**Background**

A specialist maker of warehouse machinery sells rack equipment through dealers, who install it and look after it. They need a rack shuttle: a vehicle that runs on rails along one level of a storage rack, fetches totes and cartons from both sides, two deep, and carries them to the aisle's end. The maker is a plate and sheet metal machine builder.

**Goals**

- Carry one tote or carton, 400 mm wide, 600 mm deep and up to 50 kg.
- Travel at 4 m/s, with starts and stops of 2 m/s² when loaded.
- Reach into the rack at 2 m/s empty.
- Own mass 97.5 kg.
- If the reaching part is caught at full speed, nothing may break.
- Take a loaded run into the aisle's end stops at 1 m/s.
- One fitter with hand tools reaches the electrics within 5 minutes.
- 300 vehicles a year, at a works cost of up to 9,000 euros each.

**Constraints**

- The first tote's near edge is 600 mm from the aisle's centre line, the second one's back edge 1,830 mm. Neighbouring totes stand 150 mm apart.
- The wheels run on two rails. Each has a guide lip, 16 mm thick, that hangs down to 63 mm below the rail's top. The lips' inner faces are 992 mm apart, and wander by 2 mm either way.
- Length up to 1,700 mm. Height up to 410 mm with its aerial, of which at most 140 mm lies below the rails' tops.
- Supply: conductor bars, 48 V DC. Motors and controls are rated at 1.5 kW in all.
- Emergency stop to EN ISO 13850. The vehicle can be locked off from the aisle, and any stored charge is then under 10 V within 3 minutes.
- Dry halls with cardboard dust.
- Tooling money is 20,000 euros in all, and two fitters do the final assembly.

# The design

**What two deep and 50 kg ask**

The far tote's back edge is 1,830 mm from the aisle's centre, in an aisle 1,200 wide. Something must pass the tote in a 150 mm gap and return with it. At a friction of 0.4 and a pull of 0.4 m/s², a full carton drags with 50 × (9.81 × 0.4 + 0.4) = 216 N.

The pieces and harness add up to an estimated 109 kg, more than the brief allows. I therefore work the travel loads with 159 kg loaded.

**Drag the tote, do not lift it**

A fork under the tote would hold 490 N at 1.53 m from the centre. About the wheels, 0.53 m out, that tips with 490 × 1.0 = 490 N m, against 97.5 × 9.81 × 0.53 = 507 N m from a vehicle of the brief's mass. The fork's own weight would finish it.

So shelf and deck carry the tote, and two arms beside it only drag. The deck is 3 mm above the rails, and its hard-anodised face takes the wear. Guides 440 apart let a 400 tote shift by 20 at most.

**1,300 mm of reach from an 1,130 mm body**

One moving stage cannot travel farther than its own length and still be held. Each arm therefore has two: a middle plate that moves 650 on the wall, and an inner plate that moves 650 more. Two-way ball slides, 17 thick, carry both. The outer fingers stand 557 from the middle, so they reach 1,857, and their near face drops 22 behind the far tote. An extended arm fills the space from 260 to 322 beside the centre line. The next tote begins at 350.

A rack of module 2 drives each middle plate. It reaches 563 to either side, so a single pinion in the middle would lose it before 650. Two pinions, 201 to either side, always leave one in mesh. Beyond about 350 of travel only one carries the load, and relieved teeth lead the other back in.

Opposed AT5 belts round idlers in the middle plate make the inner plate travel twice as far.

**Both arms from one motor**

A motor for each arm would need a second drive, which the limit of 9,000 euros speaks against, and software to keep the fingers level. Two cross shafts under the deck join the arms, and a toothed belt on each wall joins the shafts.

The tote moves twice as fast as the middle stage, so its 216 N count as 432 N at the racks. A 400 W motor with a 20:1 reducer gives 1.27 × 20 × 0.94 / 0.044 = 543 N. For 2 m/s at the fingers, it turns at 4,340 rpm of its 4,500.

**When an arm is caught**

At 2 m/s an arm has an estimated 23 J behind it. Each belt's wall end is clamped to a steel bar, pinched by two stacks of disc springs: 2 × 330 N × 2 faces × 0.35 = 462 N. It is set to slip at 450 N, above the 400 N that the motor can give and below the belt clamp's 560 N.

Over its 50 mm of slip it takes 22.5 J, so the drive must brake as well. A fitter then pushes the bar home. The friction window is narrow, so every bar is set on the bench.

**Fingers that find a shifted tote**

Eight fingers swing from upright to level, each on its own small gear motor. A level finger's tip is 163 from the centre line. A tote that has shifted away by 20 has its edge at 180, and is still caught by 17.

A skewed tote hangs on one finger. At the blade's root that gives 216 × 99 × 6 / (14 × 10²) = 92 MPa, and in the 12 mm shaft 216 × 114 × 32 / (π × 12³) = 145 MPa; C45 steel yields above 300. The inner four fingers let the arms take a second grip, to push a tote into the far place.

**Travel: one driven axle, one guiding rail**

At 2 m/s² the loaded vehicle asks 159 × 2 × 0.06 = 19.1 N m at its 120 mm wheels. A 1 kW motor through 4.5:1 gives 13.5 N m continuously and 40 at its peak, and a ramp to 4 m/s lasts only 2 s. At 3,000 rpm it runs 4.2 m/s.

Driving all four wheels would grip better, but needs a second drive or a shaft through the deck's space. I drive one axle and limit its torque to 23 N m. That is 383 N on an axle that bears 790 N at rest, a friction of 0.49.

The lips wander, so guiding on both would jam. The near rollers hold their lip; the far pairs stand 6 wider and only catch.

**Plate, sheet and few tools**

At 300 a year, dies for cast housings would eat the tooling money. The frame is two 10 mm walls of 6061 plate, laser-cut and pocketed, on four milled cross members. Covers and floors are 5052 sheet, laser-cut, then bent or rolled; the covers are welded.

Only pieces that repay it get tools: the inner plate's 6063 section, because one extrusion gives web, flanges and slide rib, and the tyres of wheels and rollers. All four corners share one bearing block, stub axle and wheel, with two sealed 6205 bearings each. Motors, reducers, slides, belts and jaw couplings are bought.

**Leads that follow the arms, and a way to switch off**

A drag chain would have to fold in the 17 mm beside an arm. A flat cable, 1.3 thick, runs round a 26 mm pulley in the middle plate and keeps its length as the belts do. A spring holds it with 0.44 × (142 − 101) = 18 N. Under the deck, power and signal leads have a conduit each.

A supercapacitor carries the peaks and bridges gaps in the bars. A battery would add 2.2 kg, and bars and supercapacitor can feed the vehicle without it, so there is none. The main switch's padlockable handle comes through one bow, toward the aisle. Switched off, it lays the store on 4.7 ohm. With 11 F the time constant is 52 s, so 48 V falls below 5 V in 2 minutes.

**Putting it together and opening it up**

Cross members are dowelled and bolted to wall B, the arm shafts go in, and wall A closes the frame. Floors, drives and corner units follow. Each arm is built on a bench and hung on two dowels, which set the rack's mesh. The electrics go in from above, and the covers last.

With three screws out, a cover slides 70 outward, off the buffers and out of the floor's catches, and lifts off. Plug-in leads with slack let it be set aside.

**Against the brief**

The changes that mass, end stops and emergency stop call for below are not yet in the model: it still has the four steel slides, the unbored shafts, the heavier walls, the bows' narrow openings for the buffers and the stop button's grey collar.

- Payload of 50 kg: met by the drives, 432 N asked of 543 N. The 2 mm deck's sag between cross members 360 apart is to be worked out.
- Tote of 400 × 600 and reach to 1,830: met, with 22 to spare.
- Gap between totes: met for totes in their places, with 28 left to the neighbour. One set down 20 off leaves 8; whether positioning and the arm's sway keep within that is to be worked out.
- Aisle of 1,200: met at 1,162 over the overhang sensors.
- Travel at 4 m/s: met at 4.2. Ramps of 2 m/s² have the torque, but grip on dusty rails is to be tested; if one axle slips, the second must be driven too.
- Reach at 2 m/s: met at full voltage, with 4,340 rpm of 4,500. It is to be tested with the store run low; if it falls short, the reducer needs a lower ratio.
- Mass of 97.5 kg: missed, at an estimated 109 kg. To take out the 11.5 kg before release, aluminium slides must replace the four steel ones, which saves at most 9 of their 13.8 kg. Bored shafts and lighter walls have to give the last 2.5 kg or more, which may cost stiffness and money; how far they can be cut is to be worked out, and whether aluminium tracks last is to be tested. The first vehicle is then to be weighed.
- Caught arm: to be tested, since slip bar and braking must share the blow. No slip bar lies between a caught middle plate and the motor: the load on rack and coupling must be worked out, and may call for a torque limiter.
- End stops at 1 m/s: not shown yet, and the bows' openings are too narrow. Two buffers 60 long, whose force rises to 3 kN over 25 mm, would take 2 × 3,000 × 0.025 / 2 = 75 J, but 159 kg bring 80 J, and the drive, pushing on with 383 N, another 10. The buffers are therefore 70 long. The same force, reached over 35 mm, takes 2 × 3,000 × 0.035 / 2 = 105 J, against 80 + 383 × 0.035 = 93 J. But polyurethane stiffens as it is squeezed, and takes less than this straight-line sum: the maker's curve must show 93 J, or the buffers must grow again. Squeezed to half their length, they swell from 22 to about 22 × √2 = 31, but the bows' openings leave them only 24 and would pinch them. Before release the openings must grow to 34. The bow's middle stands 61 beyond the buffers, so the aisle needs two separate stops. A loaded run into the stops at 1 m/s is to test them.
- Rails: the wander is met, since the far rollers leave 3 on each side of a lip that wanders by 2. The near rollers stand exactly 16 apart, so their tyres must take up any error in the lip's thickness; that is to be tested.
- Length: met at 1,512 of 1,700. Height: met at about 366 of 410 with the aerial, 120 of it below the rails' tops, where 140 are allowed.
- Supply of 48 V: met. Rating of 1.5 kW: to be worked out. The two main motors are rated at 1,400 W and the fingers' at 48 W, which leaves 52 W for controls, coils and brakes, whose ratings are still to be added up.
- Emergency stop: to be tested. Both drives brake on their ramps, 2.1 s from full speed, and lose torque after 2.5 s. The stop button's grey collar must become yellow and wider than the red head, which hides it from the front: EN ISO 13850 asks for a yellow background.
- Lock-off: met. Stored charge: met for the supercapacitor, under 5 V after 2 minutes. The drives' own capacitors lie behind the opened contactor; how fast they drain is to be worked out, and they may need bleed resistors. Only the collector and its lead stay live, while the bars are.
- Electrics within 5 minutes: to be tested.
- Dust: to be tested. Bearings are sealed, but the housings are open at the wheels and have vents in their floors.
- Cost, tooling and assembly labour: not costed, which must be done before release. One arm motor, one driven axle, shared corner units and sheet covers serve them.

design.py (build123d, millimetres) builds the pieces and their assembly, and ends with product, the parts list, where each made piece names the folder of its shop programs. Its other words: bodies: what moves as one, the first standing still; joins: how the copies of a body hold; joints: a tree, each at 0 in the pose drawn; stops: copies that meet at the end of a range; couples: gears, screws, belts and cables; rolls: how it runs on the floor; springs: their two ends; cables: drawn only; order: each copy with the way it comes from, and how far; show: about six seconds of the product at work; stands: false if it is held, hung or bolted down; along: threaded on before the wire is fixed; part_of: the larger machine; carries: the load of its use; yearly: how many are made in a year; spec: the ratings, loads, sizes and flows of such a product; drives: what moves each axis; tools: tool points with their payload. Part 1 of 5:

FILE: design.py
"""Multi-shuttle for totes and cartons. X runs along the aisle, Y into the rack, Z up.

Side A (+X) has the travel drive and the buttons, side B (-X) the arm drive, the main switch and the antenna.
Sizes are given for side A; side B is the same, turned half round about Z.
"""

import functools
import math
from collections import defaultdict, namedtuple

from build123d import *


# Walls and cross members
HALF_WIDTH, LOW_HALF_WIDTH = 565, 475  # above and between the running rails
WALL_X, WALL_T, WALL_TOP, WALL_STEP_Z = 324, 10, 328, 128
BAY_X = WALL_X + WALL_T
WALL_CORNER_R, WALL_SKIN = 8, 3  # corners of its windows, floor of its pockets
WALL_END_POCKETS = ((512, 544, 138, 243), (408, 502, 215, 243), (383, 455, 296, 320))  # behind the arm, from y to y and z to z
ROLLER_NOTCH = (446, 60, 84)  # from y, between two heights
TENSIONER_NOTCH = (14, 34)  # deep, high
BAR_W, BAR_H, BAR_SKIN = 20, 45, 5
BAR_HOLLOWS = ((-297, -258), (-240, 240), (258, 297))  # from x to x
BAR_YS = (-460, -100, 100, 460)  # the inner two
BAR_SCREW_ZS, BAR_DOWEL_Z = (94, 114), 104
BAR_SLOT, BAR_SLOT_PITCH, BAR_SLOT_Z = (31, 9), 130, 88
BAR_SPARE_XS, EARTH_X = (-195, -167), 305
DOWEL_D, DOWEL_L = 6, 20  # half in the wall and flush with it, half in the piece that it locates
DOWEL_SLOT = (8, 6.02)  # of two dowels far apart, the second stands in a slot that points to the first

# Every closed cable way passes the largest plug of its leads while the others lie in it
Conduit = namedtuple("Conduit", "piece y bore d hole grip")  # grip: the bore of its grommets, before it stretches them
CONDUITS = {"power": Conduit("Power conduit", 54, 46.8, 50, 54, 48.8), "signal": Conduit("Conduit", 112, 29.5, 32, 36, 31.2)}
CONDUIT_Z, CONDUIT_HALF = 42, 372  # they end beyond the shaft belts
CORNER_HOLE, TRUNK_HOLE, LEAD_HOLE = 30, 20, 20  # for grommets, whose bores are 4 less
CORNER_HOLE_Y, CORNER_HOLE_Z, TRUNK_HOLE_Y, TRUNK_HOLE_Z = 375, 66, 122, 48

# Deck and its guides
THIN, SHEET, PLATE = 1.5, 2, 3
RAIL_Z, DECK_RISE = 120, 3  # a tote rides clear of the running rails
DECK_Z, DECK_HALF, DECK_NECK, DECK_WIDE = RAIL_Z + DECK_RISE, 471, 236, 260
DECK_LIP, DECK_LIP_ANGLE = 16, 15  # the lips end 7 short of the rails' faces, on which the inner guide rollers run
BAR_TOP = DECK_Z - SHEET
GUIDE_X = 220  # a 400 tote can shift only 20, so the fingers on both sides always catch it
GUIDE_TOP, GUIDE_HALF, GUIDE_FOLD_HALF, GUIDE_TAB_Y = 159, 444, 438, 470
GUIDE_FLARE, GUIDE_FLARE_ANGLE, GUIDE_SCREW_X = 79, 15, 250
PATCH_YS, PATCH_Z, PATCH_PITCH, PATCH_HOLE = (-402, -134, 134, 402), 141, 6, 4
DECK_HOLES, DECK_HOLE_D = ((204, 390), (165, 390)), 8
DECK_EYE, DECK_EYE_X, DECK_EYE_SCREWS, DECK_LEAD_AT = (20, 32, 28), 236, 20, (246, 172)

# Covers
COVER_TOP, CREASE_X, SLOPE, CREASE_R = 326, 468, 26.5, 3
BOW_R, BOW_X, SHELF_X, SHELF_Z, PANEL_Y = 870, -114, 476, 144, 448
PANEL_END, PANEL_SCREWS, PANEL_SCREW_Z = 629.5, (394, 540), 20
PANEL_TAB_Y, PANEL_TAB_ZS = 432, (102, 128)
WELL_GAP, WELL_ARCH, WELL_NOTCH = 8, 24, (372, 314)  # room for leads, axle and bracket
COVER_SCREW_X, COVER_YS = 354, (-425, 0, 425)
GUSSET_W, GUSSET_REACH, GUSSET_ZS, GUSSET_SCREWS, GUSSET_SCREW_Z = 90, 78, (240, 282, 318), 44, 285
FLOOR_Z, FLOOR_RIM_Z, FLOOR_SCREW_YS, FLOOR_SCREW_Z = 4, 34, (-380, -190, 0, 190, 380), 22
FLOOR_TOP = FLOOR_Z + SHEET
FLOOR_RIB, FLOOR_RIB_X, FLOOR_RIB_HALF = (19, 40), 597, 416  # an angle from strut to strut, just behind the foremost units
FLOOR_RIB_SCREWS = [(FLOOR_RIB_X + 12, y) for y in (-406, -260, -110, 0, 110, 260, 406)]
CATCH, CATCH_X, CATCH_SLOT = (30, 40), 736, (10, 14)  # an upright tab on the floor's front edge for each of the cover's lugs
LUG_Y, LUG_Z, LUG_ROOT, LUG_NOSE, LUG_LEAD_IN, LUG_PLAY = 150, 23, 24, 20, 5.5, 0.3
BUFFER_D, BUFFER_L, BUFFER_X, BUFFER_Y, BUFFER_Z = 22, 70, 625, 427, 25
BUFFER_SLEEVE, STRUT, STRUT_SCREW_X = 30, 18, 600  # 35 of stroke are left before the screw's head
STRUT_POST_L = BUFFER_Z - STRUT // 2 - FLOOR_Z
BUTTON_XS, BUTTON_Y, BUTTON_D, BUTTON_HOLE = (530, 586), -335, 36, 22.5
ANTENNA_AT, ANTENNA_H, ANTENNA_HOLE, ANTENNA_SHANK = (587, 420), 100, 6.5, 16
HANDLE_D, HANDLE_Z, HANDLE_DIAL, HANDLE_GRIP = 50, 50, (714, 735), 16  # the main switch's stands out of side B's bow, toward the aisle

# Running gear
AXLE_X, AXLE_Z = 418, 180
WHEEL_D, WHEEL_W, WHEEL_Y, HUB_D, HUB_RECESS = 120, 35, 510, 76, 66
HUB_WEB, WHEEL_CIRCLE, WHEEL_PILOT, WHEEL_PHASE = (13, 25), 37, 20, 25
HUB_RIM_D, TYRE_SIDE, TYRE_GROOVE = 106, 6.5, (6, 2)  # the rim lies inside the tyre
BLOCK_Y, BLOCK_W, BLOCK_R, BLOCK_LIP = 462, 44, 36, 4
BLOCK_SCREW_YS, BLOCK_SCREW_DZ, CAP_CIRCLE = (473, 495), 22, 62
STUB_END, STUB_FLANGE_D, SPACER_L, SPACER_D, NUT_T = 419, 50, 10, 32, 7
STUB_THREAD = (BLOCK_Y - SPACER_L - NUT_T - 1, BLOCK_Y - 4)  # M25 x 1.5
SLEEVE_D, SLEEVE_L, SLEEVE_Y, SLEEVE_KEYS, SLEEVE_KEY_L = 36, 56, 415, 32, 20  # at the far wheel, about 720 from the shaft's own bearing
COUPLING_D, COUPLING_L, COUPLING_SCREWS = 40, 66, (10, 56)  # jaw couplings, at the near wheel and at the arm motor
AXLE_COUPLING_Y, AXLE_COUPLING_HUB = STUB_THREAD[0] - COUPLING_L, STUB_THREAD[0] - STUB_END
DRIVE_SHAFT_D, DRIVE_END_D, DRIVE_ENDS = 23, 20, (-AXLE_COUPLING_Y - AXLE_COUPLING_HUB, 411)
DRIVE_KEY_YS = (-AXLE_COUPLING_Y - 12, SLEEVE_Y - SLEEVE_KEYS / 2)
MOTOR_PLATE_Y, MOTOR_PLATE_T, MOTOR_STEP, MOTOR_PLATE_ZS, MOTOR_SLIDE, MOTOR_HOLE = -300, 15, 7, (55, 125, 198), 4, 44
MOTOR_DOWEL_ZS = (80, 178)  # in the wall's slot, and in its hole beside the axle
TRAVEL_TEETH, TRAVEL_PITCH, TRAVEL_CENTRES, TRAVEL_BELT_Y = (24, 36), 8, 119, -333.5  # HTD 480-8M-20
ROLLER_D, ROLLER_H, ROLLER_HUB_D, ROLLER_X, ROLLER_YS, ROLLER_Z = 45, 18, 36, 344, (472, 533), 63
ROLLER_SPACER, ROLLER_LIP_D = (16, 11), 25
ROLLER_FLOAT = 6  # only the near rail guides: the far pairs stand so much wider, and are catches
BRACKET_T, BRACKET_Y, BRACKET_Z, BRACKET_NOTCH = 20, (418, 545), (16, 56), (490, 514, 13)  # the notch clears the rail's lip
BRACKET_SCREW_Y, BRACKET_SCREW_ZS = 460, (BUFFER_Z, 47)
BRACKET_SCREWS = [(y, z) for y in (BUFFER_Y, BRACKET_SCREW_Y) for z in BRACKET_SCREW_ZS]

# Telescopic arms: wall, slide, middle plate, slide, inner plate
TRAVEL, END_TRAVEL, SLIDE_STROKE = 650, 665, 700  # of each stage, to either side: at work, to the buffers, to the slides' own ends
SLIDE_T, SLIDE_H, SLIDE_Z, SLIDE_BACK = 17, 35, 257, 3.5  # two-way ball slide, size 35
CHANNEL_YS, BAR_TAP_YS, SLIDE_DOWEL_Y = (-500, -300, -100, 100, 300, 500), (-540, -260, -60, 60, 260, 540), 200
SLIDE_FLOAT, SLIDE_FIXED = 2, 100  # so far from its middle a slide is screwed through round holes, and beyond through slots so much longer than wide
MIDDLE_T, MIDDLE_Z = 12, (146, 328)
MIDDLE_CORNER_R = 0.5
MIDDLE_X = WALL_X - SLIDE_T - MIDDLE_T
RIB_X, RIB_H = MIDDLE_X - SLIDE_T, 14
FACE_X, WEB_T, INNER_HALF, INNER_Z, INNER_FLANGE = 260, 4, 551, (156, 330), 21
WEB_X = FACE_X + WEB_T
BELT_ZS, BELT_W, BELT_GROOVE = (290, 311), 10, 1.4  # AT5 belts, anchored at the near and at the far end; their backs are 1.5 thick
IDLER_X, IDLER_Y, IDLER_D, IDLER_FLANGE, IDLER_H, IDLER_PIN = MIDDLE_X + MIDDLE_T / 2, 543, 22.6, 26, 14, 5
IDLER_PIN_L, FEED_PIN_L, PIN_PLUG_L = 50, 40, 6  # a set screw shuts each pin in
STRAND = 11  # from the idler's axis to the clamped face of an anchor
ANCHOR_Y, ANCHOR_L = 393, 82  # from its inner end
ANCHOR_SCREWS = [(6, 0), (16, -7), *[(y, way * 8.5) for y in (54, 72) for way in (-1, 1)]]  # from that end, and up from the belt
CLAMP, CLAMP_T = (82, 24), 4
CLAMP_SCREWS = [(u * 25, v * 8) for u in (-1, 1) for v in (-1, 1)]  # beside the belt
CLAMP_TEETH, CLAMP_PITCH, CLAMP_GAP = 16, 5, (3.6, 1.2)  # AT5 to ISO 17396: 16 teeth hold 560 N, as the belt does
TAKE_UP_Y, TAKE_UP_L, TAKE_UP_SLIDE, TENSION_X = 465, 80, 8, 319
LOCK_Y = TAKE_UP_Y + TAKE_UP_L / 2
TENSIONER, TENSIONER_X, TENSIONER_SCREWS = (22, 14, 26), 326, 16

# A belt's wall end is clamped on a bar that slips at 450 N: above the 400 that the motor can give, below the 560 that belt
SLIP_STROKE, SLIP_BAR_Y, SLIP_BAR_T, SLIP_HEAD, SLIP_TAIL = 50, 375, 3, 88, 16
SLIP_PAD, SLIP_SCREW_YS, SLIP_SEAT = (26, 4), (8, 22), (10.5, 5.5)  # the screws stand so far along the take-up, in seats so wide and deep
DISC_STACK = (5.2, 10, 2.25)  # 3 high when free; two stacks press with 660 N, on two faces with a friction of 0.35
TAKE_UP_X = IDLER_X + STRAND + SLIP_BAR_T

# The flat cable to an inner plate runs round a smooth pulley, and a spring keeps 18 N on it
FEED, FEED_Z, FEED_HOLE_Y, FEED_HOLE = (10, 1.2), 176, -428, 26
FEED_PULLEY_Y, FEED_PULLEY_D, FEED_PULLEY_FLANGE = 480, 26, 32
FEED_CLAMP, FEED_SCREWS = (16, 24), 16
FEED_ANCHOR_Y, FEED_ANCHOR, FEED_ANCHOR_T, FEED_ANCHOR_SCREWS = -385, (22, 28), 5, (268.5, 276)
FEED_ANCHOR_X = IDLER_X - FEED_PULLEY_D / 2 - FEED[1]
SLIDER, SLIDER_Y, SLIDER_Z, SLIDER_PLAY, SLIDER_PAD, SLIDER_ROD = (14, 66), -373, 156, 7, 8, 6
SLIDER_STROKE = SLIDER_PLAY + SLIP_STROKE  # it gives way as far as a belt can stretch and slip
SPRING_WIRE, SPRING_D, SPRING_COILS, SPRING_FREE, SPRING_FITTED = 1, 10, 32, 142, 101  # 0.44 N/mm

# End stops of both stages
STOP, STOP_SCREW_YS, STOP_Y, STOP_ZS, FLAG_Z = (15, 44, 14), (-15, -1), 480, (231, 214), 198
INNER_STOP, INNER_STOP_SCREW_YS, INNER_STOP_DZ = (12, 32, 8), (-13, -26), 10
STOP_PAD, INNER_PAD = (12, 20, 5, 8), (8, 16, 3, 6)  # diameter and length of the buffer, and of its stud
WALL_STOP_Y = END_TRAVEL - STOP_Y + STOP[1] + STOP_PAD[1]
INNER_STOP_Y = END_TRAVEL - ANCHOR_Y + INNER_PAD[1]
SLOW_DOWN = 90  # so far before the buffers the end switches make the drive creep; from 1 m/s it brakes in 55
SWITCH_Y = END_TRAVEL - SLOW_DOWN - STOP_Y + STOP[1] / 2
SWITCHES = [(0, FLAG_Z), (SWITCH_Y, STOP_ZS[0]), (-SWITCH_Y, STOP_ZS[1])]

# Rack and pinion
MODULE, PINION_TEETH, BACKLASH, RACK_W, RACK_PITCH_Z, RACK_TOP = 2, 44, 0.3, 10, 143, 159
RACK_LEAD_GAPS, RACK_LEAD_STEP = 3, 0.7  # toward each end every gap is so much deeper, and the tips fall away
RACK_GAPS = math.floor(HALF_WIDTH / (math.pi * MODULE) - 0.5)  # on either side of the middle one
RACK_SCREW_YS, RACK_SCREW_Z = (-540, -380, -220, -60, 60, 220, 380, 540), 153
PINION_R = MODULE * PINION_TEETH / 2
PINION_X, PINION_W, PINION_HUB = 284, 12, 24
SHAFT_Y, SHAFT_Z = 32 * math.pi * MODULE, RACK_PITCH_Z - PINION_R  # 32 teeth from the middle
SHAFT_D, SHAFT_END_D, SHAFT_ENDS = 18, 15, (-394, 367)  # the longer end takes the coupling
SHAFT_KEY_L, PINION_KEY_X, PULLEY_KEY_X, COUPLING_KEY_X = 25, 301, 351.5, 379
SHAFT_SHOULDER = PINION_X - 0.1
ARM_FORCE = 540  # N at the racks, rated
SYNC_TEETH, SYNC_PITCH, SYNC_W, SYNC_X = 48, 5, 21, 349  # HTD 1050-5M-15: one on each wall times that arm's two pinions
SYNC_ROLLER_DZ, SYNC_SLIDE = 38, 10  # a roller on each strand: both in tensions the belt, both up or down times the pinions
COUPLING_X, POST_L = 366, 100  # four posts carry the arm reducer over pulley and coupling
REDUCER_PLATE, POST_PLACES = (116, 66, 10), [(u * 50, v * 22) for u in (-1, 1) for v in (-1, 1)]  # up and across

# Fingers
PIVOT_X, PIVOT_Z, FINGER_R, FINGER_W, FINGER_T, FINGER_TOP = 277, 218, 15, 14, 10, 332
FINGER_SLOT_Y, FINGER_SLOT_W, FINGER_SLOT_Z, FINGER_SLOT_R = 210, 14, 200, 4.5
FINGER_FACES = [(-INNER_HALF, -1), (-FINGER_SLOT_Y, 1), (FINGER_SLOT_Y, -1), (INNER_HALF, 1)]  # y of each block's face, and its way
FINGER_BLOCK, FINGER_SCREW_YS, FINGER_SCREW_DZ = (27, 48, 42), (-7, -24, -41), 17
JOURNAL_D, JOURNAL_PLAY, BUSH_D, BUSH_L, BUSH_FLANGE, FINGER_PLAY = 12, 0.05, 14, 9, 1, 0.2
BUSH_SPAN, COLLAR_D, COLLAR_END, COLLAR_BORE, COLLAR_SCREW_Y, FINGER_PIN = 33, 18, -45.5, 22.5, -40, 4
FINGER_STOP_R, FINGER_STOP_ANGLE, FINGER_SWING, FINGER_OVER = 13, 45, 90, 1  # a pin in a notch of the hub stops it both ways
FINGER_STOP_AT = (FINGER_STOP_R * math.cos(math.radians(FINGER_STOP_ANGLE)), FINGER_STOP_R * math.sin(math.radians(FINGER_STOP_ANGLE)))
FINGER_Y = BUSH_FLANGE + FINGER_PLAY + FINGER_T / 2
GEARMOTOR_D, GEARMOTOR_PILOT, GEARMOTOR_L, GEARMOTOR_SHAFT, GEARMOTOR_SCREWS = 22, 12, 62, 6, 18
FLANGE_SCREWS = [(7, -16), (7, 16)]  # across and up from the pivot
BOARD, BOARD_CORNER_R, BOARD_Z, BOARD_SCREWS, STANDOFF_L = (236, 60, 1.6), 3, 198.5, (224, 43), 10  # the screws place it
PLUG_Y, PLUG_ZS = 98, {"end": 19, "middle": 4, "tip": -8, "feed": -21}  # its sockets, about its middle
INLET_Y, INLET_PEGS = 9 - PLUG_Y, (4.32, 4.7)  # pins of the Micro-Fit 3.0 inlet; its pegs lie so far before them, and so far apart
CLIP_PLACES, CLIP_ROOM, CLIP_WALL, CLIP_GATE = ((273, 192), (350, 192), (400, 220)), (13, 17), 2, 2.5
CLIP_LEADS_AT, CLIP_FEED_AT = (7.5, -9), (13, -15)  # where the round leads and the flat cable lie in a clip, from its screw
CLIPS = [(end * y, z) for end in (-1, 1) for y, z in CLIP_PLACES]

# Sensors
TIP_EYE, TIP_EYE_SCREWS = (18, 20, 36), (-5, 5)
GAP_EYE, GAP_EYE_Z, GAP_EYE_SCREWS = (20, 16, 48), 158, 28
GAP_EYE_X = IDLER_X + FEED_PULLEY_FLANGE / 2 + 4  # its face toward the deck; the cable pulley passes with 4 to spare
SLOT_EYE, SLOT_EYE_X, SLOT_EYE_Z, SLOT_EYE_SCREWS = (42, 14, 20), 223, 71, 28
SLOT_PLATE, SLOT_PLATE_ZS, SLOT_PLATE_SCREWS, SLOT_PLATE_SCREW_Z = 42, (66, 110), 22, 102
FORK_XS, FORK_Z, FORK, FORK_SCREW_ZS = (280, 310), 35, (13, 46, 63), (40, 52)
SENSOR_PLATE_T, PLATE_SCREW_ZS = 5, (9, 36)

# Servo motors with their planetary reducers, by flange, pilot, bolt circle and shaft
Gearing = namedtuple("Gearing", "frame ratio pilot circle screw shaft shaft_l length motor_pilot motor_circle motor_shaft motor_shaft_l motor_l")
TRAVEL_GEARING = Gearing(80, 3, 60, 70, 6, 20, 40, 95, 70, 90, 19, 35, 170)
ARM_GEARING = Gearing(60, 20, 40, 52, 5, 14, 35, 85, 50, 70, 14, 30, 145)

# Electrical units on the floors: side, place, size, sockets
SENSOR, CONTROL, LIGHT, MEDIUM, HEAVY = 10, 12, 16, 22, 26  # round plugs for 3, 6, 16, 50 and 100 A
Unit = namedtuple("Unit", "side at size sockets")
UNITS = {
    "Travel drive": Unit(1, (553, -205), (80, 180, 55), dict(resistor=LIGHT, bus=CONTROL, safety=CONTROL, motor=MEDIUM, encoder=CONTROL, supply=HEAVY)),
    "Braking resistor": Unit(1, (560, -355), (60, 110, 25), dict(drive=LIGHT)),
    "Supercapacitor": Unit(1, (680, 0), (124, 230, 80), dict(power=HEAVY)),
    "Signal terminals": Unit(1, (540, -5), (40, 210, 45), dict(bus=CONTROL, torque=CONTROL, stop=CONTROL, start=CONTROL, feed=CONTROL, slot=SENSOR, fork1=SENSOR, fork2=SENSOR,
                                                              drive=CONTROL, charge=CONTROL, safety=LIGHT, plc=LIGHT)),
    "Main fuse": Unit(1, (548, 216), (56, 226, 40), dict(travel=HEAVY, converter=LIGHT, discharge=MEDIUM, arm=MEDIUM, capacitor=HEAVY, charge=MEDIUM, contactor=HEAVY)),
    "Drive contactor": Unit(1, (660, 165), (50, 90, 55), dict(coil=CONTROL, power=HEAVY)),
    "Blocking diode": Unit(1, (548, 371), (50, 78, 30), dict(cathode=MEDIUM, anode=MEDIUM)),
    "Charge contactor": Unit(1, (645, 275), (50, 120, 55), dict(bypass=LIGHT, rail=MEDIUM, coil=CONTROL, store=MEDIUM)),
    "Precharge resistor": Unit(1, (650, -205), (60, 140, 25), dict(contactor=LIGHT)),
    "Arm drive": Unit(-1, (660, 90), (80, 140, 35), dict(supply=MEDIUM, bus=CONTROL, safety=CONTROL, encoder=CONTROL, motor=LIGHT)),
    "Discharge resistor": Unit(-1, (660, -60), (60, 140, 25), dict(switch=LIGHT)),
    "Main switch": Unit(-1, (655, -225), (74, 180, 75), dict(collector=MEDIUM, store=MEDIUM, rail=MEDIUM, safety=CONTROL, spare=MEDIUM, pilot=CONTROL, resistor=LIGHT)),
}
FOOT, FOOT_T = 14, 3  # a unit's base stands out at both ends, and is screwed down from above
DIN_X, DIN_Y, DIN_L, DIN_SCREW_YS = 500, -145, 480, (-225, 0, 225)  # top-hat rail 35 x 7.5 to EN 60715
DIN_UNITS = {
    "Radio client": Unit(-1, (DIN_X, 65), (90, 45, 80), dict(supply=SENSOR, antenna=SENSOR, plc=CONTROL)),
    "Converter": Unit(-1, (DIN_X, 12), (100, 55, 80), dict(supply=LIGHT, out=LIGHT)),
    "Fuse terminals": Unit(-1, (DIN_X, -40), (100, 45, 55), dict(radio=SENSOR, safety=LIGHT, converter=LIGHT, plc=CONTROL)),
    "Feed terminals": Unit(-1, (DIN_X, -80), (100, 25, 55), dict(relay=CONTROL, plc=CONTROL, feed=CONTROL)),
    "Safety relay": Unit(-1, (DIN_X, -120), (100, 45, 80), dict(trunk=LIGHT, supply=LIGHT, fingers=CONTROL, plc=CONTROL, switch=CONTROL, arm=CONTROL)),
    "PLC": Unit(-1, (DIN_X, -265), (100, 230, 70), dict(far=CONTROL, switch1=CONTROL, switch2=CONTROL, switch3=CONTROL, near=CONTROL, sensors=CONTROL, radio=CONTROL, arm=CONTROL,
                                                       trunk=LIGHT, supply=CONTROL, fingers=CONTROL, safety=CONTROL)),
}
JUNCTION, SOCKET_H = (100, 24, 30), 10
DUCT, DUCT_XS, DUCT_SCREW_YS = (40, 760, 40), {1: 490, -1: 575}, (-330, 0, 330)  # a wiring duct on each floor
TIE_RISE, TIE_LOOP = 7.5, 9  # of a cable tie on its mount
FLOOR_LEAD_X, FLOOR_LEAD_Y, WALL_LEAD_Y, WALL_LEAD_Z, SWITCH_LANE_X, DECK_LANE_X = 362, 402, 410, 225, 425, 253  # where the tied leads run

# Standard parts
PITCH = {2: 0.4, 3: 0.5, 4: 0.7, 5: 0.8, 6: 1, 10: 1.5, 12: 1, 16: 1.5}
CLEAR = {2: 2.2, 3: 3.4, 4: 4.5, 5: 5.5, 6: 6.6, 10: 10.2}
CAP_HEAD = {2: 3.8, 3: 5.5, 4: 7, 5: 8.5, 6: 10}  # ISO 4762
CLINCH = {4: (5.4, 7.9, 2), 6: (8.7, 11, 4)}  # shank, body, height
STANDOFF = {5: 7.1}  # self-clinching
BEARINGS = {6205: (25, 52, 15), 6004: (20, 42, 12), 6902: (15, 28, 7), 6200: (10, 30, 9)}
KEYS = {14: (5, 3), 15: (5, 3), 20: (6, 3.5)}  # DIN 6885: width, and depth in the shaft
SEAT = 0.01  # a bearing's seat on its shaft is k5, and a dowel m6
TIGHT = 0.02  # an outer ring that only its seat holds is pressed into N7, with retaining compound
SLIP = 0.02  # play of a keyed hub on its shaft
PILOT_PLAY = 0.05
LEAD_IN = 0.5
EDGE_BREAK = 0.3  # of cut edges that a hand or a lead meets; pieces too long to tumble are deburred by hand or by the chamfer mill

UP, DOWN, OUT, IN, FAR, NEAR = (0, 0, 1), (0, 0, -1), (1, 0, 0), (-1, 0, 0), (0, 1, 0), (0, -1, 0)
BOTH = (-1, 1)


# Features that the pieces share

def facing(point, way, across=None):
    """The place at point whose Z points along way."""
    return Location(Plane(point, x_dir=across, z_dir=way))


def ring_of(count, circle, start=0, z=0):
    turns = [math.radians(start + k * 360 / count) for k in range(count)]
    return [(circle / 2 * math.cos(a), circle / 2 * math.sin(a), z) for a in turns]


def outline(*corners):
    """A sketch through corners (u, v), or (u, v, radius) where one is rounded."""
    with BuildSketch() as sketch:
        Polygon(*[corner[:2] for corner in corners], align=None)
        for u, v, *radius in corners:
            if radius:
                fillet(sketch.vertices().sort_by_distance((u, v, 0))[0], radius[0])
    return sketch.sketch


def window(u0, u1, v0, v1, radius):
    return outline((u0, v0, radius), (u1, v0, radius), (u1, v1, radius), (u0, v1, radius))


def section(*corners):
    """Half of a round piece, through corners (diameter, z), or (diameter, z, chamfer)."""
    with BuildSketch() as sketch:
        Polygon(*[(corner[0] / 2, corner[1]) for corner in corners], align=None)
        for d, z, *edge in corners:
            if edge:
                chamfer(sketch.vertices().sort_by_distance((d / 2, z, 0))[0], edge[0])
    return Plane.XZ * sketch.sketch


def bush(bore, outside, z0, z1, edge=LEAD_IN):
    return section((bore, z0, edge), (outside, z0, edge), (outside, z1, edge), (bore, z1, edge))


def pad(sketch, plane, amount, mode=Mode.ADD):
    extrude(plane * sketch, amount=amount, dir=plane.z_dir, mode=mode)


def block(x0, x1, y0, y1, z0, z1, mode=Mode.ADD):
    with Locations(((x0 + x1) / 2, (y0 + y1) / 2, (z0 + z1) / 2)):
        Box(abs(x1 - x0), abs(y1 - y0), abs(z1 - z0), mode=mode)


@functools.cache
def drill_shape(steps):
    with BuildPart() as tool:
        revolve(section((0, 0), *[(d, -depth) for d, depth in steps], *[(0, -steps[-1][1])] * bool(steps[-1][0])), Axis.Z)
    return tool.part


def holes(points, way, steps):
    """Holes whose mouths at points look along way; steps are (diameter, depth) down the hole."""
    tool = drill_shape(steps)
    with Locations(*[facing(point, way) for point in points]):
        add(tool, mode=Mode.SUBTRACT)


def plain(d, depth):
    return (d, 0), (d, depth)


def blind(d, depth):
    return (d, 0), (d, depth), (0, depth + 0.3 * d)


def dowel_hole(d, depth, through=False):
    """Reamed, with a lead-in."""
    return (d + 2 * LEAD_IN, 0), (d, LEAD_IN), *(plain if through else blind)(d, depth)[1:]


def tapped(d, depth):
    core, drilled = d - PITCH[d], depth + 3 * PITCH[d]
    return (d, 0), (d, depth), (core, depth), (core, drilled), (0, drilled + 0.3 * core)


def countersunk(d, depth):
    return (2.24 * d, 0), (CLEAR[d], (2.24 * d - CLEAR[d]) / 2), (CLEAR[d], depth)


def counterbored(d, depth):
    bore = math.ceil(CAP_HEAD[d] + 0.5) if d > 2 else CAP_HEAD[d] + 0.4
    return (bore, 0), (bore, d + 0.4), (CLEAR[d], d + 0.4), (CLEAR[d], depth)


def bearing_seat(number, depth, through, tight=0):
    """A seat with its lead-in, and a lip that touches the outer ring only."""
    bore, outside, _ = BEARINGS[number]
    lip = round(outside - 0.23 * (outside - bore))
    seat = outside - tight
    return (seat + 2 * LEAD_IN, 0), (seat, LEAD_IN), (seat, depth), (lip, depth), (lip, through)


def keyseat(d, z, length):
    """A key's seat in a shaft along Z, on its +X side."""
    width, depth = KEYS[d]
    with BuildSketch() as slot:
        SlotOverall(length, width, rotation=90)
    pad(slot.sketch, Plane.YZ.offset(d / 2 - depth).shift_origin((d / 2 - depth, 0, z)), width, Mode.SUBTRACT)


def key_top(d):
    return d / 2 - KEYS[d][1] + KEYS[d][0]


def keyway(d, z0, z1):
    """A key's way in a hub along Z, on its +X side."""
    block(0, key_top(d) + 0.3, -KEYS[d][0] / 2, KEYS[d][0] / 2, z0, z1, Mode.SUBTRACT)


def fold(plane, start, end, angle, t, radius=None):
    """Bends the sheet that lies on plane, along its edge from start to end (clockwise). Gives the flange's plane."""
    a, b = plane.from_local_coords(start), plane.from_local_coords(end)
    edge, radius = Plane(a, x_dir=b - a, z_dir=plane.z_dir), radius or t
    hinge = Axis(a + plane.z_dir * (t + radius if angle > 0 else -radius), edge.x_dir * math.copysign(1, angle))
    length = (b - a).length
    revolve(Plane(a, x_dir=edge.x_dir, z_dir=-edge.y_dir) * outline((0, 0), (length, 0), (length, t), (0, t)), hinge, abs(angle))
    turned = Edge.make_line(a, a + plane.z_dir).rotate(hinge, abs(angle))
    return Plane(turned @ 0, x_dir=edge.x_dir, z_dir=turned % 0)


def flange(plane, start, end, angle, t, reach, corner=4):
    length = math.dist(start, end)
    pad(outline((0, 0), (length, 0), (length, reach, corner), (0, reach, corner)), fold(plane, start, end, angle, t), t)


def cut_edges(part, least):
    """A piece's square edges that are so long or longer. A chamfer on one runs on round tangent corners and bends."""
    sides = defaultdict(list)
    for face in part.faces():
        for edge in face.edges():
            sides[edge].append(face)
    square = lambda edge, a, b: a.normal_at(edge @ 0.5).dot(b.normal_at(edge @ 0.5)) < 0.5
    return [edge for edge, faces in sides.items() if edge.length >= least and len(faces) == 2 and square(edge, *faces)]


def fixed(ys):
    return [y for y in ys if abs(y) <= SLIDE_FIXED]


def floating(ys):
    return [y for y in ys if abs(y) > SLIDE_FIXED]


def slide_slots(ys, width, z=SLIDE_Z):
    """They take up the scatter of a slide's hole pitch, and the growth of aluminium against steel."""
    with BuildSketch() as slots:
        with Locations(*[(y, z) for y in ys]):
            SlotOverall(width + SLIDE_FLOAT, width)
    return slots.sketch


def bow_x(y):
    return BOW_X + math.sqrt(BOW_R**2 - y**2)


def on_slope(x, y):
    """The place on a hood's sloping face."""
    return Location((x, y, COVER_TOP - (x - CREASE_X) * math.tan(math.radians(SLOPE))), (0, SLOPE, 0))


def belt_z(side, end):
    """Height of the belt that is anchored at that end of that side's arm."""
    return BELT_ZS[side * end > 0]


# Frame

def wall_dowels(side):
    """For the cross members, the bearing blocks, the slide and the motor plate."""
    places = [(y, BAR_DOWEL_Z) for y in BAR_YS] + [(end * y, AXLE_Z) for end in BOTH for y in BLOCK_SCREW_YS] + [(-SLIDE_DOWEL_Y, SLIDE_Z)]
    return places + [(MOTOR_PLATE_Y - MOTOR_PLATE_T / 2, MOTOR_DOWEL_ZS[1])] * (side > 0)


def wall_dowel_slots(side):
    """For the second dowels of the slide and of the motor plate."""
    with BuildSketch() as slots:
        with Locations((SLIDE_DOWEL_Y, SLIDE_Z)):
            SlotOverall(*DOWEL_SLOT)
        if side > 0:
            with Locations((MOTOR_PLATE_Y - MOTOR_PLATE_T / 2, MOTOR_DOWEL_ZS[0])):
                SlotOverall(*DOWEL_SLOT, rotation=90)
    return slots.sketch


def wall_grommets(side):
    """Place and size of each hole for cables."""
    conduits = [(side * conduit.y, CONDUIT_Z, conduit.hole) for conduit in CONDUITS.values()]
    return conduits + [(FEED_HOLE_Y, FEED_Z, FEED_HOLE), (-CORNER_HOLE_Y, CORNER_HOLE_Z, CORNER_HOLE)] + [(TRUNK_HOLE_Y, TRUNK_HOLE_Z, TRUNK_HOLE)] * (side < 0)


def wall_stops():
    """Middle of each stop block, and the way its nose points: two carry the buffers, the third the feed slider's rod."""
    post_y = SLIDER_Y + SLIDER[1] / 2 + SLIDER_STROKE + STOP[1] / 2
    return [(WALL_STOP_Y, STOP_ZS[0], -1), (-WALL_STOP_Y, STOP_ZS[1], 1), (post_y, SLIDER_Z, -1)]


def wall_bays(side, end):
    """Windows and pockets between the ribs of one half, as (y0, y1, z0, z1)."""
    conduits, travel_motor, arm_motor = side * end > 0, side > 0 and end < 0, side < 0 and end > 0
    windows = [(52, 205, 272, 317), (219, 373, 272, 317), (283, 398, 134, 243) if end > 0 else (228, 288, 166, 200)]
    windows += [(20, 215, 134, 243)] if side > 0 else [(20, 100, 134, 243), (134, 215, 162 if arm_motor else 134, 243)]
    pockets = [(16, 80, 74 if conduits else 42, 122), (120, 176, 68, 122), (202, 368, 7, 32), (75, 186, 248, 267), (275, 372, 248, 267)]
    pockets += [(255, 292, 42, 122), (323, 355, 42, 122)] if travel_motor else [(255, 355 if end < 0 else 400, 42, 122)]
    pockets += [(142 if conduits else 12, 178, 7, 32)] + [(142 if conduits else 92, 245, 40, 60)] * (not arm_motor)
    return windows, pockets + [(332, 404, 134, 243)] * (end < 0)


def wall(side):
    notch_y, notch_low, notch_high = ROLLER_NOTCH
    with BuildPart() as part:
        edge = []
        for end in BOTH:
            seat_y, z, half = HALF_WIDTH - TENSIONER_NOTCH[0], belt_z(side, end), TENSIONER_NOTCH[1] / 2
            corners = [(LOW_HALF_WIDTH, 0), (LOW_HALF_WIDTH, notch_low), (notch_y, notch_low, 5), (notch_y, notch_high, 5), (LOW_HALF_WIDTH, notch_high),
                       (LOW_HALF_WIDTH, WALL_STEP_Z, WALL_CORNER_R), (HALF_WIDTH, WALL_STEP_Z), (HALF_WIDTH, z - half), (seat_y, z - half, 3)]
            corners += [(seat_y, z + half, 3), (HALF_WIDTH, z + half), (HALF_WIDTH, WALL_TOP)] if z + half < WALL_TOP else [(seat_y, WALL_TOP)]
            edge += [(end * y, *rest) for y, *rest in corners][::end]
        pad(outline(*edge), Plane.YZ, WALL_T)
        for end in BOTH:
            for bays, skin in zip(wall_bays(side, end), (0, WALL_SKIN)):
                for y0, y1, z0, z1 in bays:
                    pad(window(end * y0, end * y1, z0, z1, WALL_CORNER_R), Plane.YZ.offset(skin), WALL_T, Mode.SUBTRACT)
            for y0, y1, z0, z1 in WALL_END_POCKETS:
                pad(window(end * y0, end * y1, z0, z1, WALL_CORNER_R), Plane.YZ, WALL_T - WALL_SKIN, Mode.SUBTRACT)
            with BuildSketch(Plane.YZ):
                with Locations((end * LOCK_Y, belt_z(side, end))):  # for the take-up's lock screw
                    SlotOverall(CLEAR[4] + TAKE_UP_SLIDE, CLEAR[4])
                with Locations((0, SHAFT_Z + end * SYNC_ROLLER_DZ)):  # for a roller of the shaft belt
                    SlotOverall(CLEAR[10] + SYNC_SLIDE, CLEAR[10], rotation=90)
            extrude(amount=WALL_T, mode=Mode.SUBTRACT)
        pad(slide_slots(BAR_TAP_YS, CLEAR[6]), Plane.YZ, WALL_T, Mode.SUBTRACT)
        pad(wall_dowel_slots(side), Plane.YZ, WALL_T, Mode.SUBTRACT)
        chamfer([edge for edge in part.edges(Select.LAST) if edge.bounding_box().max.X < LEAD_IN], LEAD_IN)

        def deck_side(places):
            return [(0, y, z) for y, z in places]

        ends = lambda places: [(end * y, z) for end in BOTH for y, z in places]
        block_screws = ends([(y, AXLE_Z + way * BLOCK_SCREW_DZ) for y in BLOCK_SCREW_YS for way in BOTH])
        holes(deck_side(block_screws + ends(BRACKET_SCREWS)), IN, counterbored(6, WALL_T))
        holes(deck_side(wall_dowels(side)), IN, dowel_hole(DOWEL_D, WALL_T, through=True))
        holes(deck_side([(y, z) for y in BAR_YS for z in BAR_SCREW_ZS]), IN, plain(CLEAR[6], WALL_T))
        holes(deck_side(ends([(SHAFT_Y, SHAFT_Z)])), IN, bearing_seat(6902, BEARINGS[6902][2], WALL_T))
        for y, z, d in wall_grommets(side):
            holes([(0, y, z)], IN, plain(d, WALL_T))
        holes(deck_side([(y + way * v, z) for y, z, way in wall_stops() for v in STOP_SCREW_YS]), IN, plain(4, WALL_T))
        gussets = [(y + way * GUSSET_SCREWS / 2, GUSSET_SCREW_Z) for y in COVER_YS for way in BOTH]
        holes(deck_side(gussets + [(y, FLOOR_SCREW_Z) for y in FLOOR_SCREW_YS] + ends([(PANEL_TAB_Y, z) for z in PANEL_TAB_ZS])), IN, plain(5, WALL_T))
        if side > 0:
            holes(deck_side([(MOTOR_PLATE_Y - MOTOR_PLATE_T / 2, z) for z in MOTOR_PLATE_ZS]), IN, counterbored(6, WALL_T))
        else:
            holes(deck_side([(SHAFT_Y + v, SHAFT_Z + u) for u, v in POST_PLACES]), IN, plain(6, WALL_T))
            holes(deck_side(SWITCHES), IN, plain(12, WALL_T))
        for end in BOTH:
            seats = [(HALF_WIDTH - TENSIONER_NOTCH[0], belt_z(side, end) + way * TENSIONER_SCREWS / 2) for way in BOTH]
            sensors = [(LOW_HALF_WIDTH, z) for z in PLATE_SCREW_ZS if end < 0] + [(HALF_WIDTH, GAP_EYE_Z + way * GAP_EYE_SCREWS / 2) for way in BOTH if side < 0]
            holes([(WALL_T / 2, end * y, z) for y, z in seats + sensors], (0, end, 0), tapped(4, 13))
    return part.part


def make_wall_a():
    return wall(1)


def make_wall_b():
    return wall(-1)


def make_cross_member():
    """Its face is toward -Y; heights are the vehicle's."""
    bottom, face, notch = BAR_TOP - BAR_H, -BAR_W / 2, ROLLER_NOTCH[2]
    with BuildPart() as part:
        block(-WALL_X, WALL_X, face, -face, bottom, BAR_TOP)
        for end in BOTH:  # clears the inner guide roller
            block(end * (WALL_X - 5), end * WALL_X, face, -face, bottom, notch, Mode.SUBTRACT)
        for hollow in BAR_HOLLOWS:
            pad(window(*hollow, bottom + BAR_SKIN, BAR_TOP - BAR_SKIN, 7), Plane.XZ.offset(face), BAR_W - BAR_SKIN, Mode.SUBTRACT)
        for x in (-BAR_SLOT_PITCH, 0, BAR_SLOT_PITCH):
            slot = window(x - BAR_SLOT[0] / 2, x + BAR_SLOT[0] / 2, BAR_SLOT_Z - BAR_SLOT[1] / 2, BAR_SLOT_Z + BAR_SLOT[1] / 2, 3.5)
            pad(slot, Plane.XZ, BAR_W, Mode.SUBTRACT)
        holes([(x, face, BAR_SLOT_Z) for x in BAR_SPARE_XS], NEAR, plain(5, BAR_SKIN))
        holes([(SLOT_EYE_X + way * SLOT_PLATE_SCREWS / 2, face, SLOT_PLATE_SCREW_Z) for way in BOTH], NEAR, plain(4, BAR_SKIN))
        holes([(EARTH_X, face, BAR_DOWEL_Z)], NEAR, plain(5, BAR_W))
        holes([(end * GUIDE_SCREW_X, 0, BAR_TOP) for end in BOTH], UP, tapped(5, 11))
        for end in BOTH:
            holes([(end * WALL_X, 0, z) for z in BAR_SCREW_ZS], (end, 0, 0), tapped(6, 17))
            holes([(end * WALL_X, 0, BAR_DOWEL_Z)], (end, 0, 0), dowel_hole(DOWEL_D, DOWEL_L / 2))
    return part.part


def foot_holes(side, t):
    """What deck and guide have in common: screws into the cross members, and the light barriers' screws and leads."""
    holes([(side * GUIDE_SCREW_X, y, t) for y in BAR_YS], UP, plain(CLEAR[5] + 0.5, t))
    holes([(side * DECK_EYE_X, y + way * DECK_EYE_SCREWS / 2, t) for y in PATCH_YS for way in BOTH], UP, plain(CLEAR[3], t))
    holes([(side * DECK_LEAD_AT[0], side * DECK_LEAD_AT[1], t)], UP, plain(LEAD_HOLE, t))


def make_deck(deburred=True):
    """Totes slide on its hard-anodised face."""
    with BuildPart() as part:
        quarter = [(DECK_NECK, DECK_HALF), (DECK_NECK, GUIDE_HALF, 1.5), (DECK_NECK + 4, GUIDE_HALF, 1.5), (DECK_NECK + 4, GUIDE_TAB_Y, 3), (DECK_WIDE, GUIDE_TAB_Y, 3)]
        half = quarter + [(x, -y, *r) for x, y, *r in quarter[::-1]]
        pad(outline(*half, *[(-x, -y, *r) for x, y, *r in half]), Plane.XY, SHEET)
        for end in BOTH:
            flange(Plane.XY, (-end * DECK_NECK, end * DECK_HALF), (end * DECK_NECK, end * DECK_HALF), -DECK_LIP_ANGLE, SHEET, DECK_LIP, 12)
            foot_holes(end, SHEET)
        holes([(u * x, v * y, SHEET) for x, y in DECK_HOLES for u in BOTH for v in BOTH], UP, plain(DECK_HOLE_D, SHEET))
        if deburred:
            chamfer(cut_edges(part, 25), EDGE_BREAK)
    return part.part


def tongue(corners, deburred):
    """A guide's flared end, with its root on the X axis."""
    with BuildPart() as part:
        pad(outline(*corners), Plane.XY, THIN)
        if deburred:
            chamfer([edge for edge in part.edges().filter_by(Plane.XY) if edge.center().Y > THIN], EDGE_BREAK)
    return part.part


def make_deck_guide(deburred=True):
    """Stands on z = 0, at its distance from the deck's middle."""
    face, bend = Plane.YZ.offset(GUIDE_X), 2 * THIN
    low, high = bend, GUIDE_TOP - DECK_Z - bend
    with BuildPart() as part:
        pad(outline((-GUIDE_HALF, low), (GUIDE_HALF, low), (GUIDE_HALF, high), (-GUIDE_HALF, high)), face, THIN)
        flange(face, (-GUIDE_FOLD_HALF, high), (GUIDE_FOLD_HALF, high), 90, THIN, 10)
        length, tab, reach = 2 * GUIDE_FOLD_HALF, GUIDE_TAB_Y - GUIDE_FOLD_HALF, DECK_WIDE - GUIDE_X - bend
        foot = outline((0, 0), (length, 0), (length, 10, 3), (length + tab, 10, 3), (length + tab, reach, 3), (-tab, reach, 3), (-tab, 10, 3), (0, 10, 3))
        pad(foot, fold(face, (GUIDE_FOLD_HALF, low), (-GUIDE_FOLD_HALF, low), 90, THIN), THIN)
        height = high - low
        flare = [(0, 0), (height, 0), (height, GUIDE_FLARE, 3), (9, GUIDE_FLARE, 3), (0, GUIDE_FLARE - 20)]
        add(fold(face, (GUIDE_HALF, high), (GUIDE_HALF, low), GUIDE_FLARE_ANGLE, THIN) * tongue(flare, deburred))
        add(fold(face, (-GUIDE_HALF, low), (-GUIDE_HALF, high), GUIDE_FLARE_ANGLE, THIN) * tongue([(height - u, *rest) for u, *rest in flare], deburred))
        patch = [(u * PATCH_PITCH, v * PATCH_PITCH) for u in range(-3, 4) for v in (-1, 0, 1) if (u + v) % 2 == 0]
        holes([(GUIDE_X, y + u, PATCH_Z - DECK_Z + v) for y in PATCH_YS for u, v in patch], IN, plain(PATCH_HOLE, THIN))
        foot_holes(1, THIN)
        if deburred:
            chamfer([edge for edge in cut_edges(part, 10) if edge.is_closed or edge.length > 60], EDGE_BREAK)
    return part.part


def feet(unit):
    """A unit's mounting holes, about its middle."""
    x, y = unit.size[0] / 2 - 8, unit.size[1] / 2 - FOOT / 2 + 1
    return [(u * x, v * y) for u in BOTH for v in BOTH if u == v or unit.size[0] > 60]


def floor_nuts(side):
    """Clinch nuts under a floor, for the rib, the units, the duct and the rail."""
    places = [(unit.at[0] + u, unit.at[1] + v) for unit in UNITS.values() if unit.side == side for u, v in feet(unit)]
    return FLOOR_RIB_SCREWS + places + [(DUCT_XS[side], y) for y in DUCT_SCREW_YS] + [(DIN_X, DIN_Y + y) for y in DIN_SCREW_YS if side < 0]

def floor(side):
    """A tray under each housing."""
    base, bend = Plane.XY.offset(FLOOR_Z), 2 * SHEET
    x, y, rim = BAY_X + bend, PANEL_Y - THIN - bend, FLOOR_RIM_Z - FLOOR_Z - bend
    notch_x, notch_y = BAY_X + BRACKET_T + 6, BRACKET_Y[0] - 8
    catch_x, catches = CATCH_X - bend, [(end * LUG_Y - CATCH[0] / 2, end * LUG_Y + CATCH[0] / 2) for end in BOTH]
    with BuildPart() as part:
        with BuildSketch() as plan:
            add(outline((x, -notch_y), (notch_x, -notch_y, 3), (notch_x, -y), (BOW_R, -y), (BOW_R, y), (notch_x, y), (notch_x, notch_y, 3), (x, notch_y)))
            with Locations((BOW_X, 0)):
                Circle(BOW_R - 3, mode=Mode.INTERSECT)
            for y0, y1 in catches:
                add(outline((BOW_R, y0 - 3), (catch_x - 2, y0 - 3, 1), (catch_x - 2, y0, 1), (catch_x, y0), (catch_x, y1), (catch_x - 2, y1, 1), (catch_x - 2, y1 + 3, 1), (BOW_R, y1 + 3)),
                    mode=Mode.SUBTRACT)
        pad(plan.sketch, base, SHEET)
        for y0, y1 in catches:
            flange(base, (catch_x, y1), (catch_x, y0), 90, SHEET, CATCH[1] - FLOOR_Z - bend)
        with BuildSketch(Plane.YZ.offset(CATCH_X)):
            with Locations(*[(end * LUG_Y, LUG_Z) for end in BOTH]):
                RectangleRounded(*CATCH_SLOT, 1)
        extrude(amount=-SHEET, mode=Mode.SUBTRACT)
        flange(base, (x, -notch_y), (x, notch_y), 90, SHEET, rim)
        flange(base, (notch_x, y), (BUFFER_X - 5, y), 90, SHEET, rim)
        flange(base, (BUFFER_X - 5, -y), (notch_x, -y), 90, SHEET, rim)
        holes([(BAY_X, v, FLOOR_SCREW_Z) for v in FLOOR_SCREW_YS], IN, plain(CLEAR[5] + 0.5, SHEET))
        for end in BOTH:
            holes([(u, end * (PANEL_Y - THIN), PANEL_SCREW_Z) for u in PANEL_SCREWS], (0, end, 0), plain(CLINCH[6][0], SHEET))
        power, signal = CONDUITS.values()  # the rim is cut down under their grommets
        y0, y1 = sorted(side * v for v in (power.y - power.hole / 2 - 3, signal.y + signal.hole / 2 + 3))
        pad(window(y0, y1, CONDUIT_Z - power.hole / 2 - 3, CONDUIT_Z, 3), Plane.YZ.offset(BAY_X), SHEET, Mode.SUBTRACT)
        holes([(STRUT_SCREW_X, end * BUFFER_Y, FLOOR_TOP) for end in BOTH], UP, plain(STANDOFF[5], SHEET))
        holes([(*place, FLOOR_TOP) for place in floor_nuts(side)], UP, plain(CLINCH[4][0], SHEET))
        with BuildSketch() as vents:
            with Locations((375, 0)):
                with GridLocations(0, 30, 1, 25):
                    SlotOverall(44, 8)
        pad(vents.sketch, base, SHEET, Mode.SUBTRACT)
    return part.part


def make_floor_a():
    return floor(1)


def make_floor_b():
    return floor(-1)


def make_floor_rib():
    """Screwed across a floor, which it keeps level under the electrical units."""
    base, bend, half = Plane.XY.offset(FLOOR_TOP), 2 * SHEET, FLOOR_RIB_HALF
    x, toe = FLOOR_RIB_X + bend, FLOOR_RIB_X + FLOOR_RIB[0]
    with BuildPart() as part:
        pad(outline((x, -half), (toe, -half, 3), (toe, half, 3), (x, half)), base, SHEET)
        flange(base, (x, -half), (x, half), 90, SHEET, FLOOR_RIB[1] - bend, 10)
        holes([(*place, FLOOR_TOP + SHEET) for place in FLOOR_RIB_SCREWS], UP, plain(CLEAR[4], SHEET))
    return part.part


# Covers

def hood(side, deburred):
    top, slope = Plane.XY.offset(COVER_TOP - THIN), math.radians(SLOPE)
    crease = CREASE_X - (CREASE_R + THIN) * math.tan(slope / 2)
    with BuildPart() as part:
        pad(outline((BAY_X + 0.5, -HALF_WIDTH), (crease, -HALF_WIDTH), (crease, HALF_WIDTH), (BAY_X + 0.5, HALF_WIDTH)), top, THIN)
        face = fold(top, (crease, HALF_WIDTH), (crease, -HALF_WIDTH), -SLOPE, THIN, CREASE_R)
        with BuildSketch() as front:
            with Locations((HALF_WIDTH, (BOW_X - face.origin.X) / math.cos(slope))):
                Ellipse(BOW_R, BOW_R / math.cos(slope))
            Rectangle(2 * HALF_WIDTH, BOW_R, align=Align.MIN, mode=Mode.INTERSECT)
        pad(front.sketch, face, THIN)
        holes([(COVER_SCREW_X, y, COVER_TOP) for y in COVER_YS], UP, plain(CLEAR[6] + 0.4, THIN))
        places, d = ([(x, BUTTON_Y) for x in BUTTON_XS], BUTTON_HOLE) if side > 0 else ([ANTENNA_AT], ANTENNA_HOLE)
        holes([on_slope(*p).position for p in places], tuple(face.z_dir), plain(d, THIN))
        if deburred:
            chamfer(cut_edges(part, 100), EDGE_BREAK)
    return part.part


def make_hood_a(deburred=True):
    return hood(1, deburred)


def make_hood_b(deburred=True):
    return hood(-1, deburred)


def bow(side, deburred):
    """The rolled front, welded under the hood's curved edge. It slides over the buffers, and on side B over the main switch's handle."""
    openings = [(end * BUFFER_Y, BUFFER_Z, BUFFER_D + 2) for end in BOTH] + [(UNITS["Main switch"].at[1], HANDLE_Z, HANDLE_D + 6)] * (side < 0)
    with BuildPart() as drum:
        with Locations((BOW_X, 0, 0)):
            Cylinder(BOW_R, COVER_TOP, align=(Align.CENTER, Align.CENTER, Align.MIN), rotation=(0, 0, 180))
        block(SHELF_X, BOW_R, -HALF_WIDTH, HALF_WIDTH, 0, COVER_TOP, Mode.INTERSECT)
        split(bisect_by=Plane(on_slope(CREASE_X, 0)).offset(-THIN), keep=Keep.BOTTOM)
        for end in BOTH:
            block(0, BOW_R, end * PANEL_Y, end * BOW_R, 0, SHELF_Z + 0.1, Mode.SUBTRACT)
    with BuildPart() as part:
        thicken(drum.faces().filter_by(GeomType.CYLINDER)[0], -THIN)
        for y, z, d in openings:
            with BuildSketch() as opening:
                SlotOverall(d + 4, d)
            at = Vector(bow_x(y) - 0.8, y, z)
            normal = Vector(at.X - BOW_X, at.Y, 0).normalized()
            pad(opening.sketch, Plane(at, x_dir=Vector(UP).cross(normal), z_dir=normal).offset(-5), 10, Mode.SUBTRACT)
        if deburred:  # all but its top, which is welded
            chamfer([edge for edge in cut_edges(part, 30) if edge.length < 2 * HALF_WIDTH], EDGE_BREAK)
    return part.part


def make_bow(deburred=True):
    return bow(1, deburred)


def make_switch_bow(deburred=True):
    return bow(-1, deburred)


def make_cover_lug():
    """Welded upright inside the bow. Its pointed nose finds the slot of the floor's catch from above or below."""
    root, neck, nose = bow_x(LUG_Y + SHEET / 2) - THIN - 0.1, CATCH_X + 2, CATCH_X - SHEET - 4
    land = CATCH_SLOT[1] / 2 - LUG_PLAY
    half = [(root, LUG_ROOT / 2), (neck, LUG_ROOT / 2, 1), (neck, land, 0.5), (nose, land), (nose - LUG_NOSE, land - LUG_LEAD_IN, 1)]
    with BuildPart() as part:
        pad(outline(*half, *[(x, -z, *r) for x, z, *r in half[::-1]]), Plane.XZ.offset(-SHEET / 2), SHEET)
    return part.part


def make_wheel_well_right(deburred=True):
    """A bulkhead behind the wheel, and a shelf that runs out under the bow's skirt."""
    slope, face, foot = math.radians(SLOPE), Plane.XZ.offset(PANEL_Y - THIN), SHELF_Z + THIN
    x, arch_x, arch_z, roof = BAY_X + WELL_GAP, AXLE_X + WELL_ARCH, AXLE_Z + WELL_ARCH, COVER_TOP - THIN - 0.1
    knee = CREASE_X - THIN * math.tan(slope / 2) - 0.1
    with BuildPart() as part:
        pad(outline((x, arch_z, 3), (arch_x, arch_z, 20), (arch_x, foot, 3), (PANEL_END, foot), (PANEL_END, roof - (PANEL_END - knee) * math.tan(slope)), (knee, roof, CREASE_R),
                    (WELL_NOTCH[0], roof), (*WELL_NOTCH, 3), (x, WELL_NOTCH[1], 3)), face, THIN)
        with BuildSketch() as shelf:
            Rectangle(PANEL_END - SHELF_X, HALF_WIDTH - PANEL_Y - THIN, align=Align.MIN)
            with Locations((PANEL_END - BOW_X, -PANEL_Y - THIN)):
                Circle(BOW_R, mode=Mode.INTERSECT)
        pad(shelf.sketch, fold(face, (PANEL_END, foot), (SHELF_X, foot), 90, THIN), THIN)
        if deburred:  # the shelf, which stands in the open
            chamfer([edge for edge in cut_edges(part, 60) if edge.center().Y < -PANEL_Y - THIN], EDGE_BREAK)
    return part.part


def make_wheel_well_left(deburred=True):
    with BuildPart() as part:
        mirror(make_wheel_well_right(deburred), Plane.XZ)
    return part.part


def make_end_panel_right(deburred=True):
    """Closes a housing's lower end."""
    face = Plane.XZ.offset(PANEL_Y - THIN)
    x, top, notch = BAY_X + 2 * THIN, SHELF_Z - THIN - 0.3, BAY_X + BRACKET_T + 2
    with BuildPart() as part:
        pad(outline((x, 0), (PANEL_END, 0), (PANEL_END, top), (x, top), (x, BRACKET_Z[1] + 2), (notch, BRACKET_Z[1] + 2, 2), (notch, BRACKET_Z[0] - 2, 2), (x, BRACKET_Z[0] - 2)), face, THIN)
        flange(face, (x, PANEL_TAB_ZS[0] - 12), (x, top), -90, THIN, 22)
        holes([(u, -PANEL_Y, PANEL_SCREW_Z) for u in PANEL_SCREWS], NEAR, plain(CLEAR[6] + 0.4, THIN))
        holes([(BAY_X, -PANEL_TAB_Y, z) for z in PANEL_TAB_ZS], IN, plain(CLEAR[5] + 0.5, THIN))
        if deburred:
            chamfer(cut_edges(part, 100), EDGE_BREAK)
    return part.part


def make_end_panel_left(deburred=True):
    with BuildPart() as part:
        mirror(make_end_panel_right(deburred), Plane.XZ)
    return part.part


def make_cover_bracket():
    """A gusset on the wall that carries the hood; heights are the vehicle's."""
    bend, (low, knee, high) = 2 * SHEET, GUSSET_ZS
    half, top, reach = GUSSET_W / 2 - bend, COVER_TOP - THIN - bend, GUSSET_REACH - bend
    with BuildPart() as part:
        pad(outline((-half, low), (half, low), (half, high), (half - 3, high), (half - 3, top), (3 - half, top), (3 - half, high), (-half, high)), Plane.YZ, SHEET)
        web = [(0, 0), (high - low, 0), (high - low, reach, 4), (knee - low, reach, 4), (0, 10, 4)]
        pad(outline(*web), fold(Plane.YZ, (-half, low), (-half, high), 90, SHEET), SHEET)
        pad(outline(*[(high - low - u, *rest) for u, *rest in web]), fold(Plane.YZ, (half, high), (half, low), 90, SHEET), SHEET)
        flange(Plane.YZ, (3 - half, top), (half - 3, top), 90, SHEET, 30)
        holes([(0, way * GUSSET_SCREWS / 2, GUSSET_SCREW_Z) for way in BOTH], IN, plain(CLEAR[5] + 0.5, SHEET))
        holes([(COVER_SCREW_X - BAY_X, 0, COVER_TOP - THIN)], UP, plain(CLINCH[6][0], SHEET))
    return part.part


def make_buffer_block():
    """A strut on the buffer's axis, which takes its blow to the wall."""
    root = BAY_X + BRACKET_T - BUFFER_X
    with BuildPart() as part:
        block(root, 0, -STRUT / 2, STRUT / 2, -STRUT / 2, STRUT / 2)
        holes([(0, 0, 0)], OUT, tapped(5, 12))
        holes([(root, 0, 0)], IN, tapped(6, 18.5))
        holes([(STRUT_SCREW_X - BUFFER_X, 0, STRUT / 2)], UP, plain(CLEAR[5], STRUT))
    return part.part


# Running gear. Round pieces lie along Z, which points out to the wheel.

def make_bearing_block():
    """About the axle, with its inner face on z = 0 and the wall toward -X."""
    back = BAY_X - AXLE_X
    with BuildPart() as part:
        with BuildSketch():
            Circle(BLOCK_R)
            Rectangle(-back, 2 * BLOCK_R, align=(Align.MAX, Align.CENTER))
            add(window(back + 24, -BLOCK_R - 2, 9 - BLOCK_R, BLOCK_R - 9, 9), mode=Mode.SUBTRACT)
        extrude(amount=BLOCK_W)
        holes([(0, 0, 0)], DOWN, bearing_seat(6205, BLOCK_W - BLOCK_LIP, BLOCK_W))
        holes(ring_of(3, CAP_CIRCLE), DOWN, tapped(4, 10))
        holes([(back, way * BLOCK_SCREW_DZ, y - BLOCK_Y) for y in BLOCK_SCREW_YS for way in BOTH], IN, tapped(6, 14.5))
        holes([(back, 0, y - BLOCK_Y) for y in BLOCK_SCREW_YS], IN, dowel_hole(DOWEL_D, DOWEL_L / 2))
    return part.part


def make_bearing_cap():
    with BuildPart() as part:
        with BuildSketch():
            Circle(BLOCK_R + 1)
            Circle(23, mode=Mode.SUBTRACT)
        extrude(amount=PLATE)
        holes(ring_of(3, CAP_CIRCLE), DOWN, plain(CLEAR[4], PLATE))
    return part.part
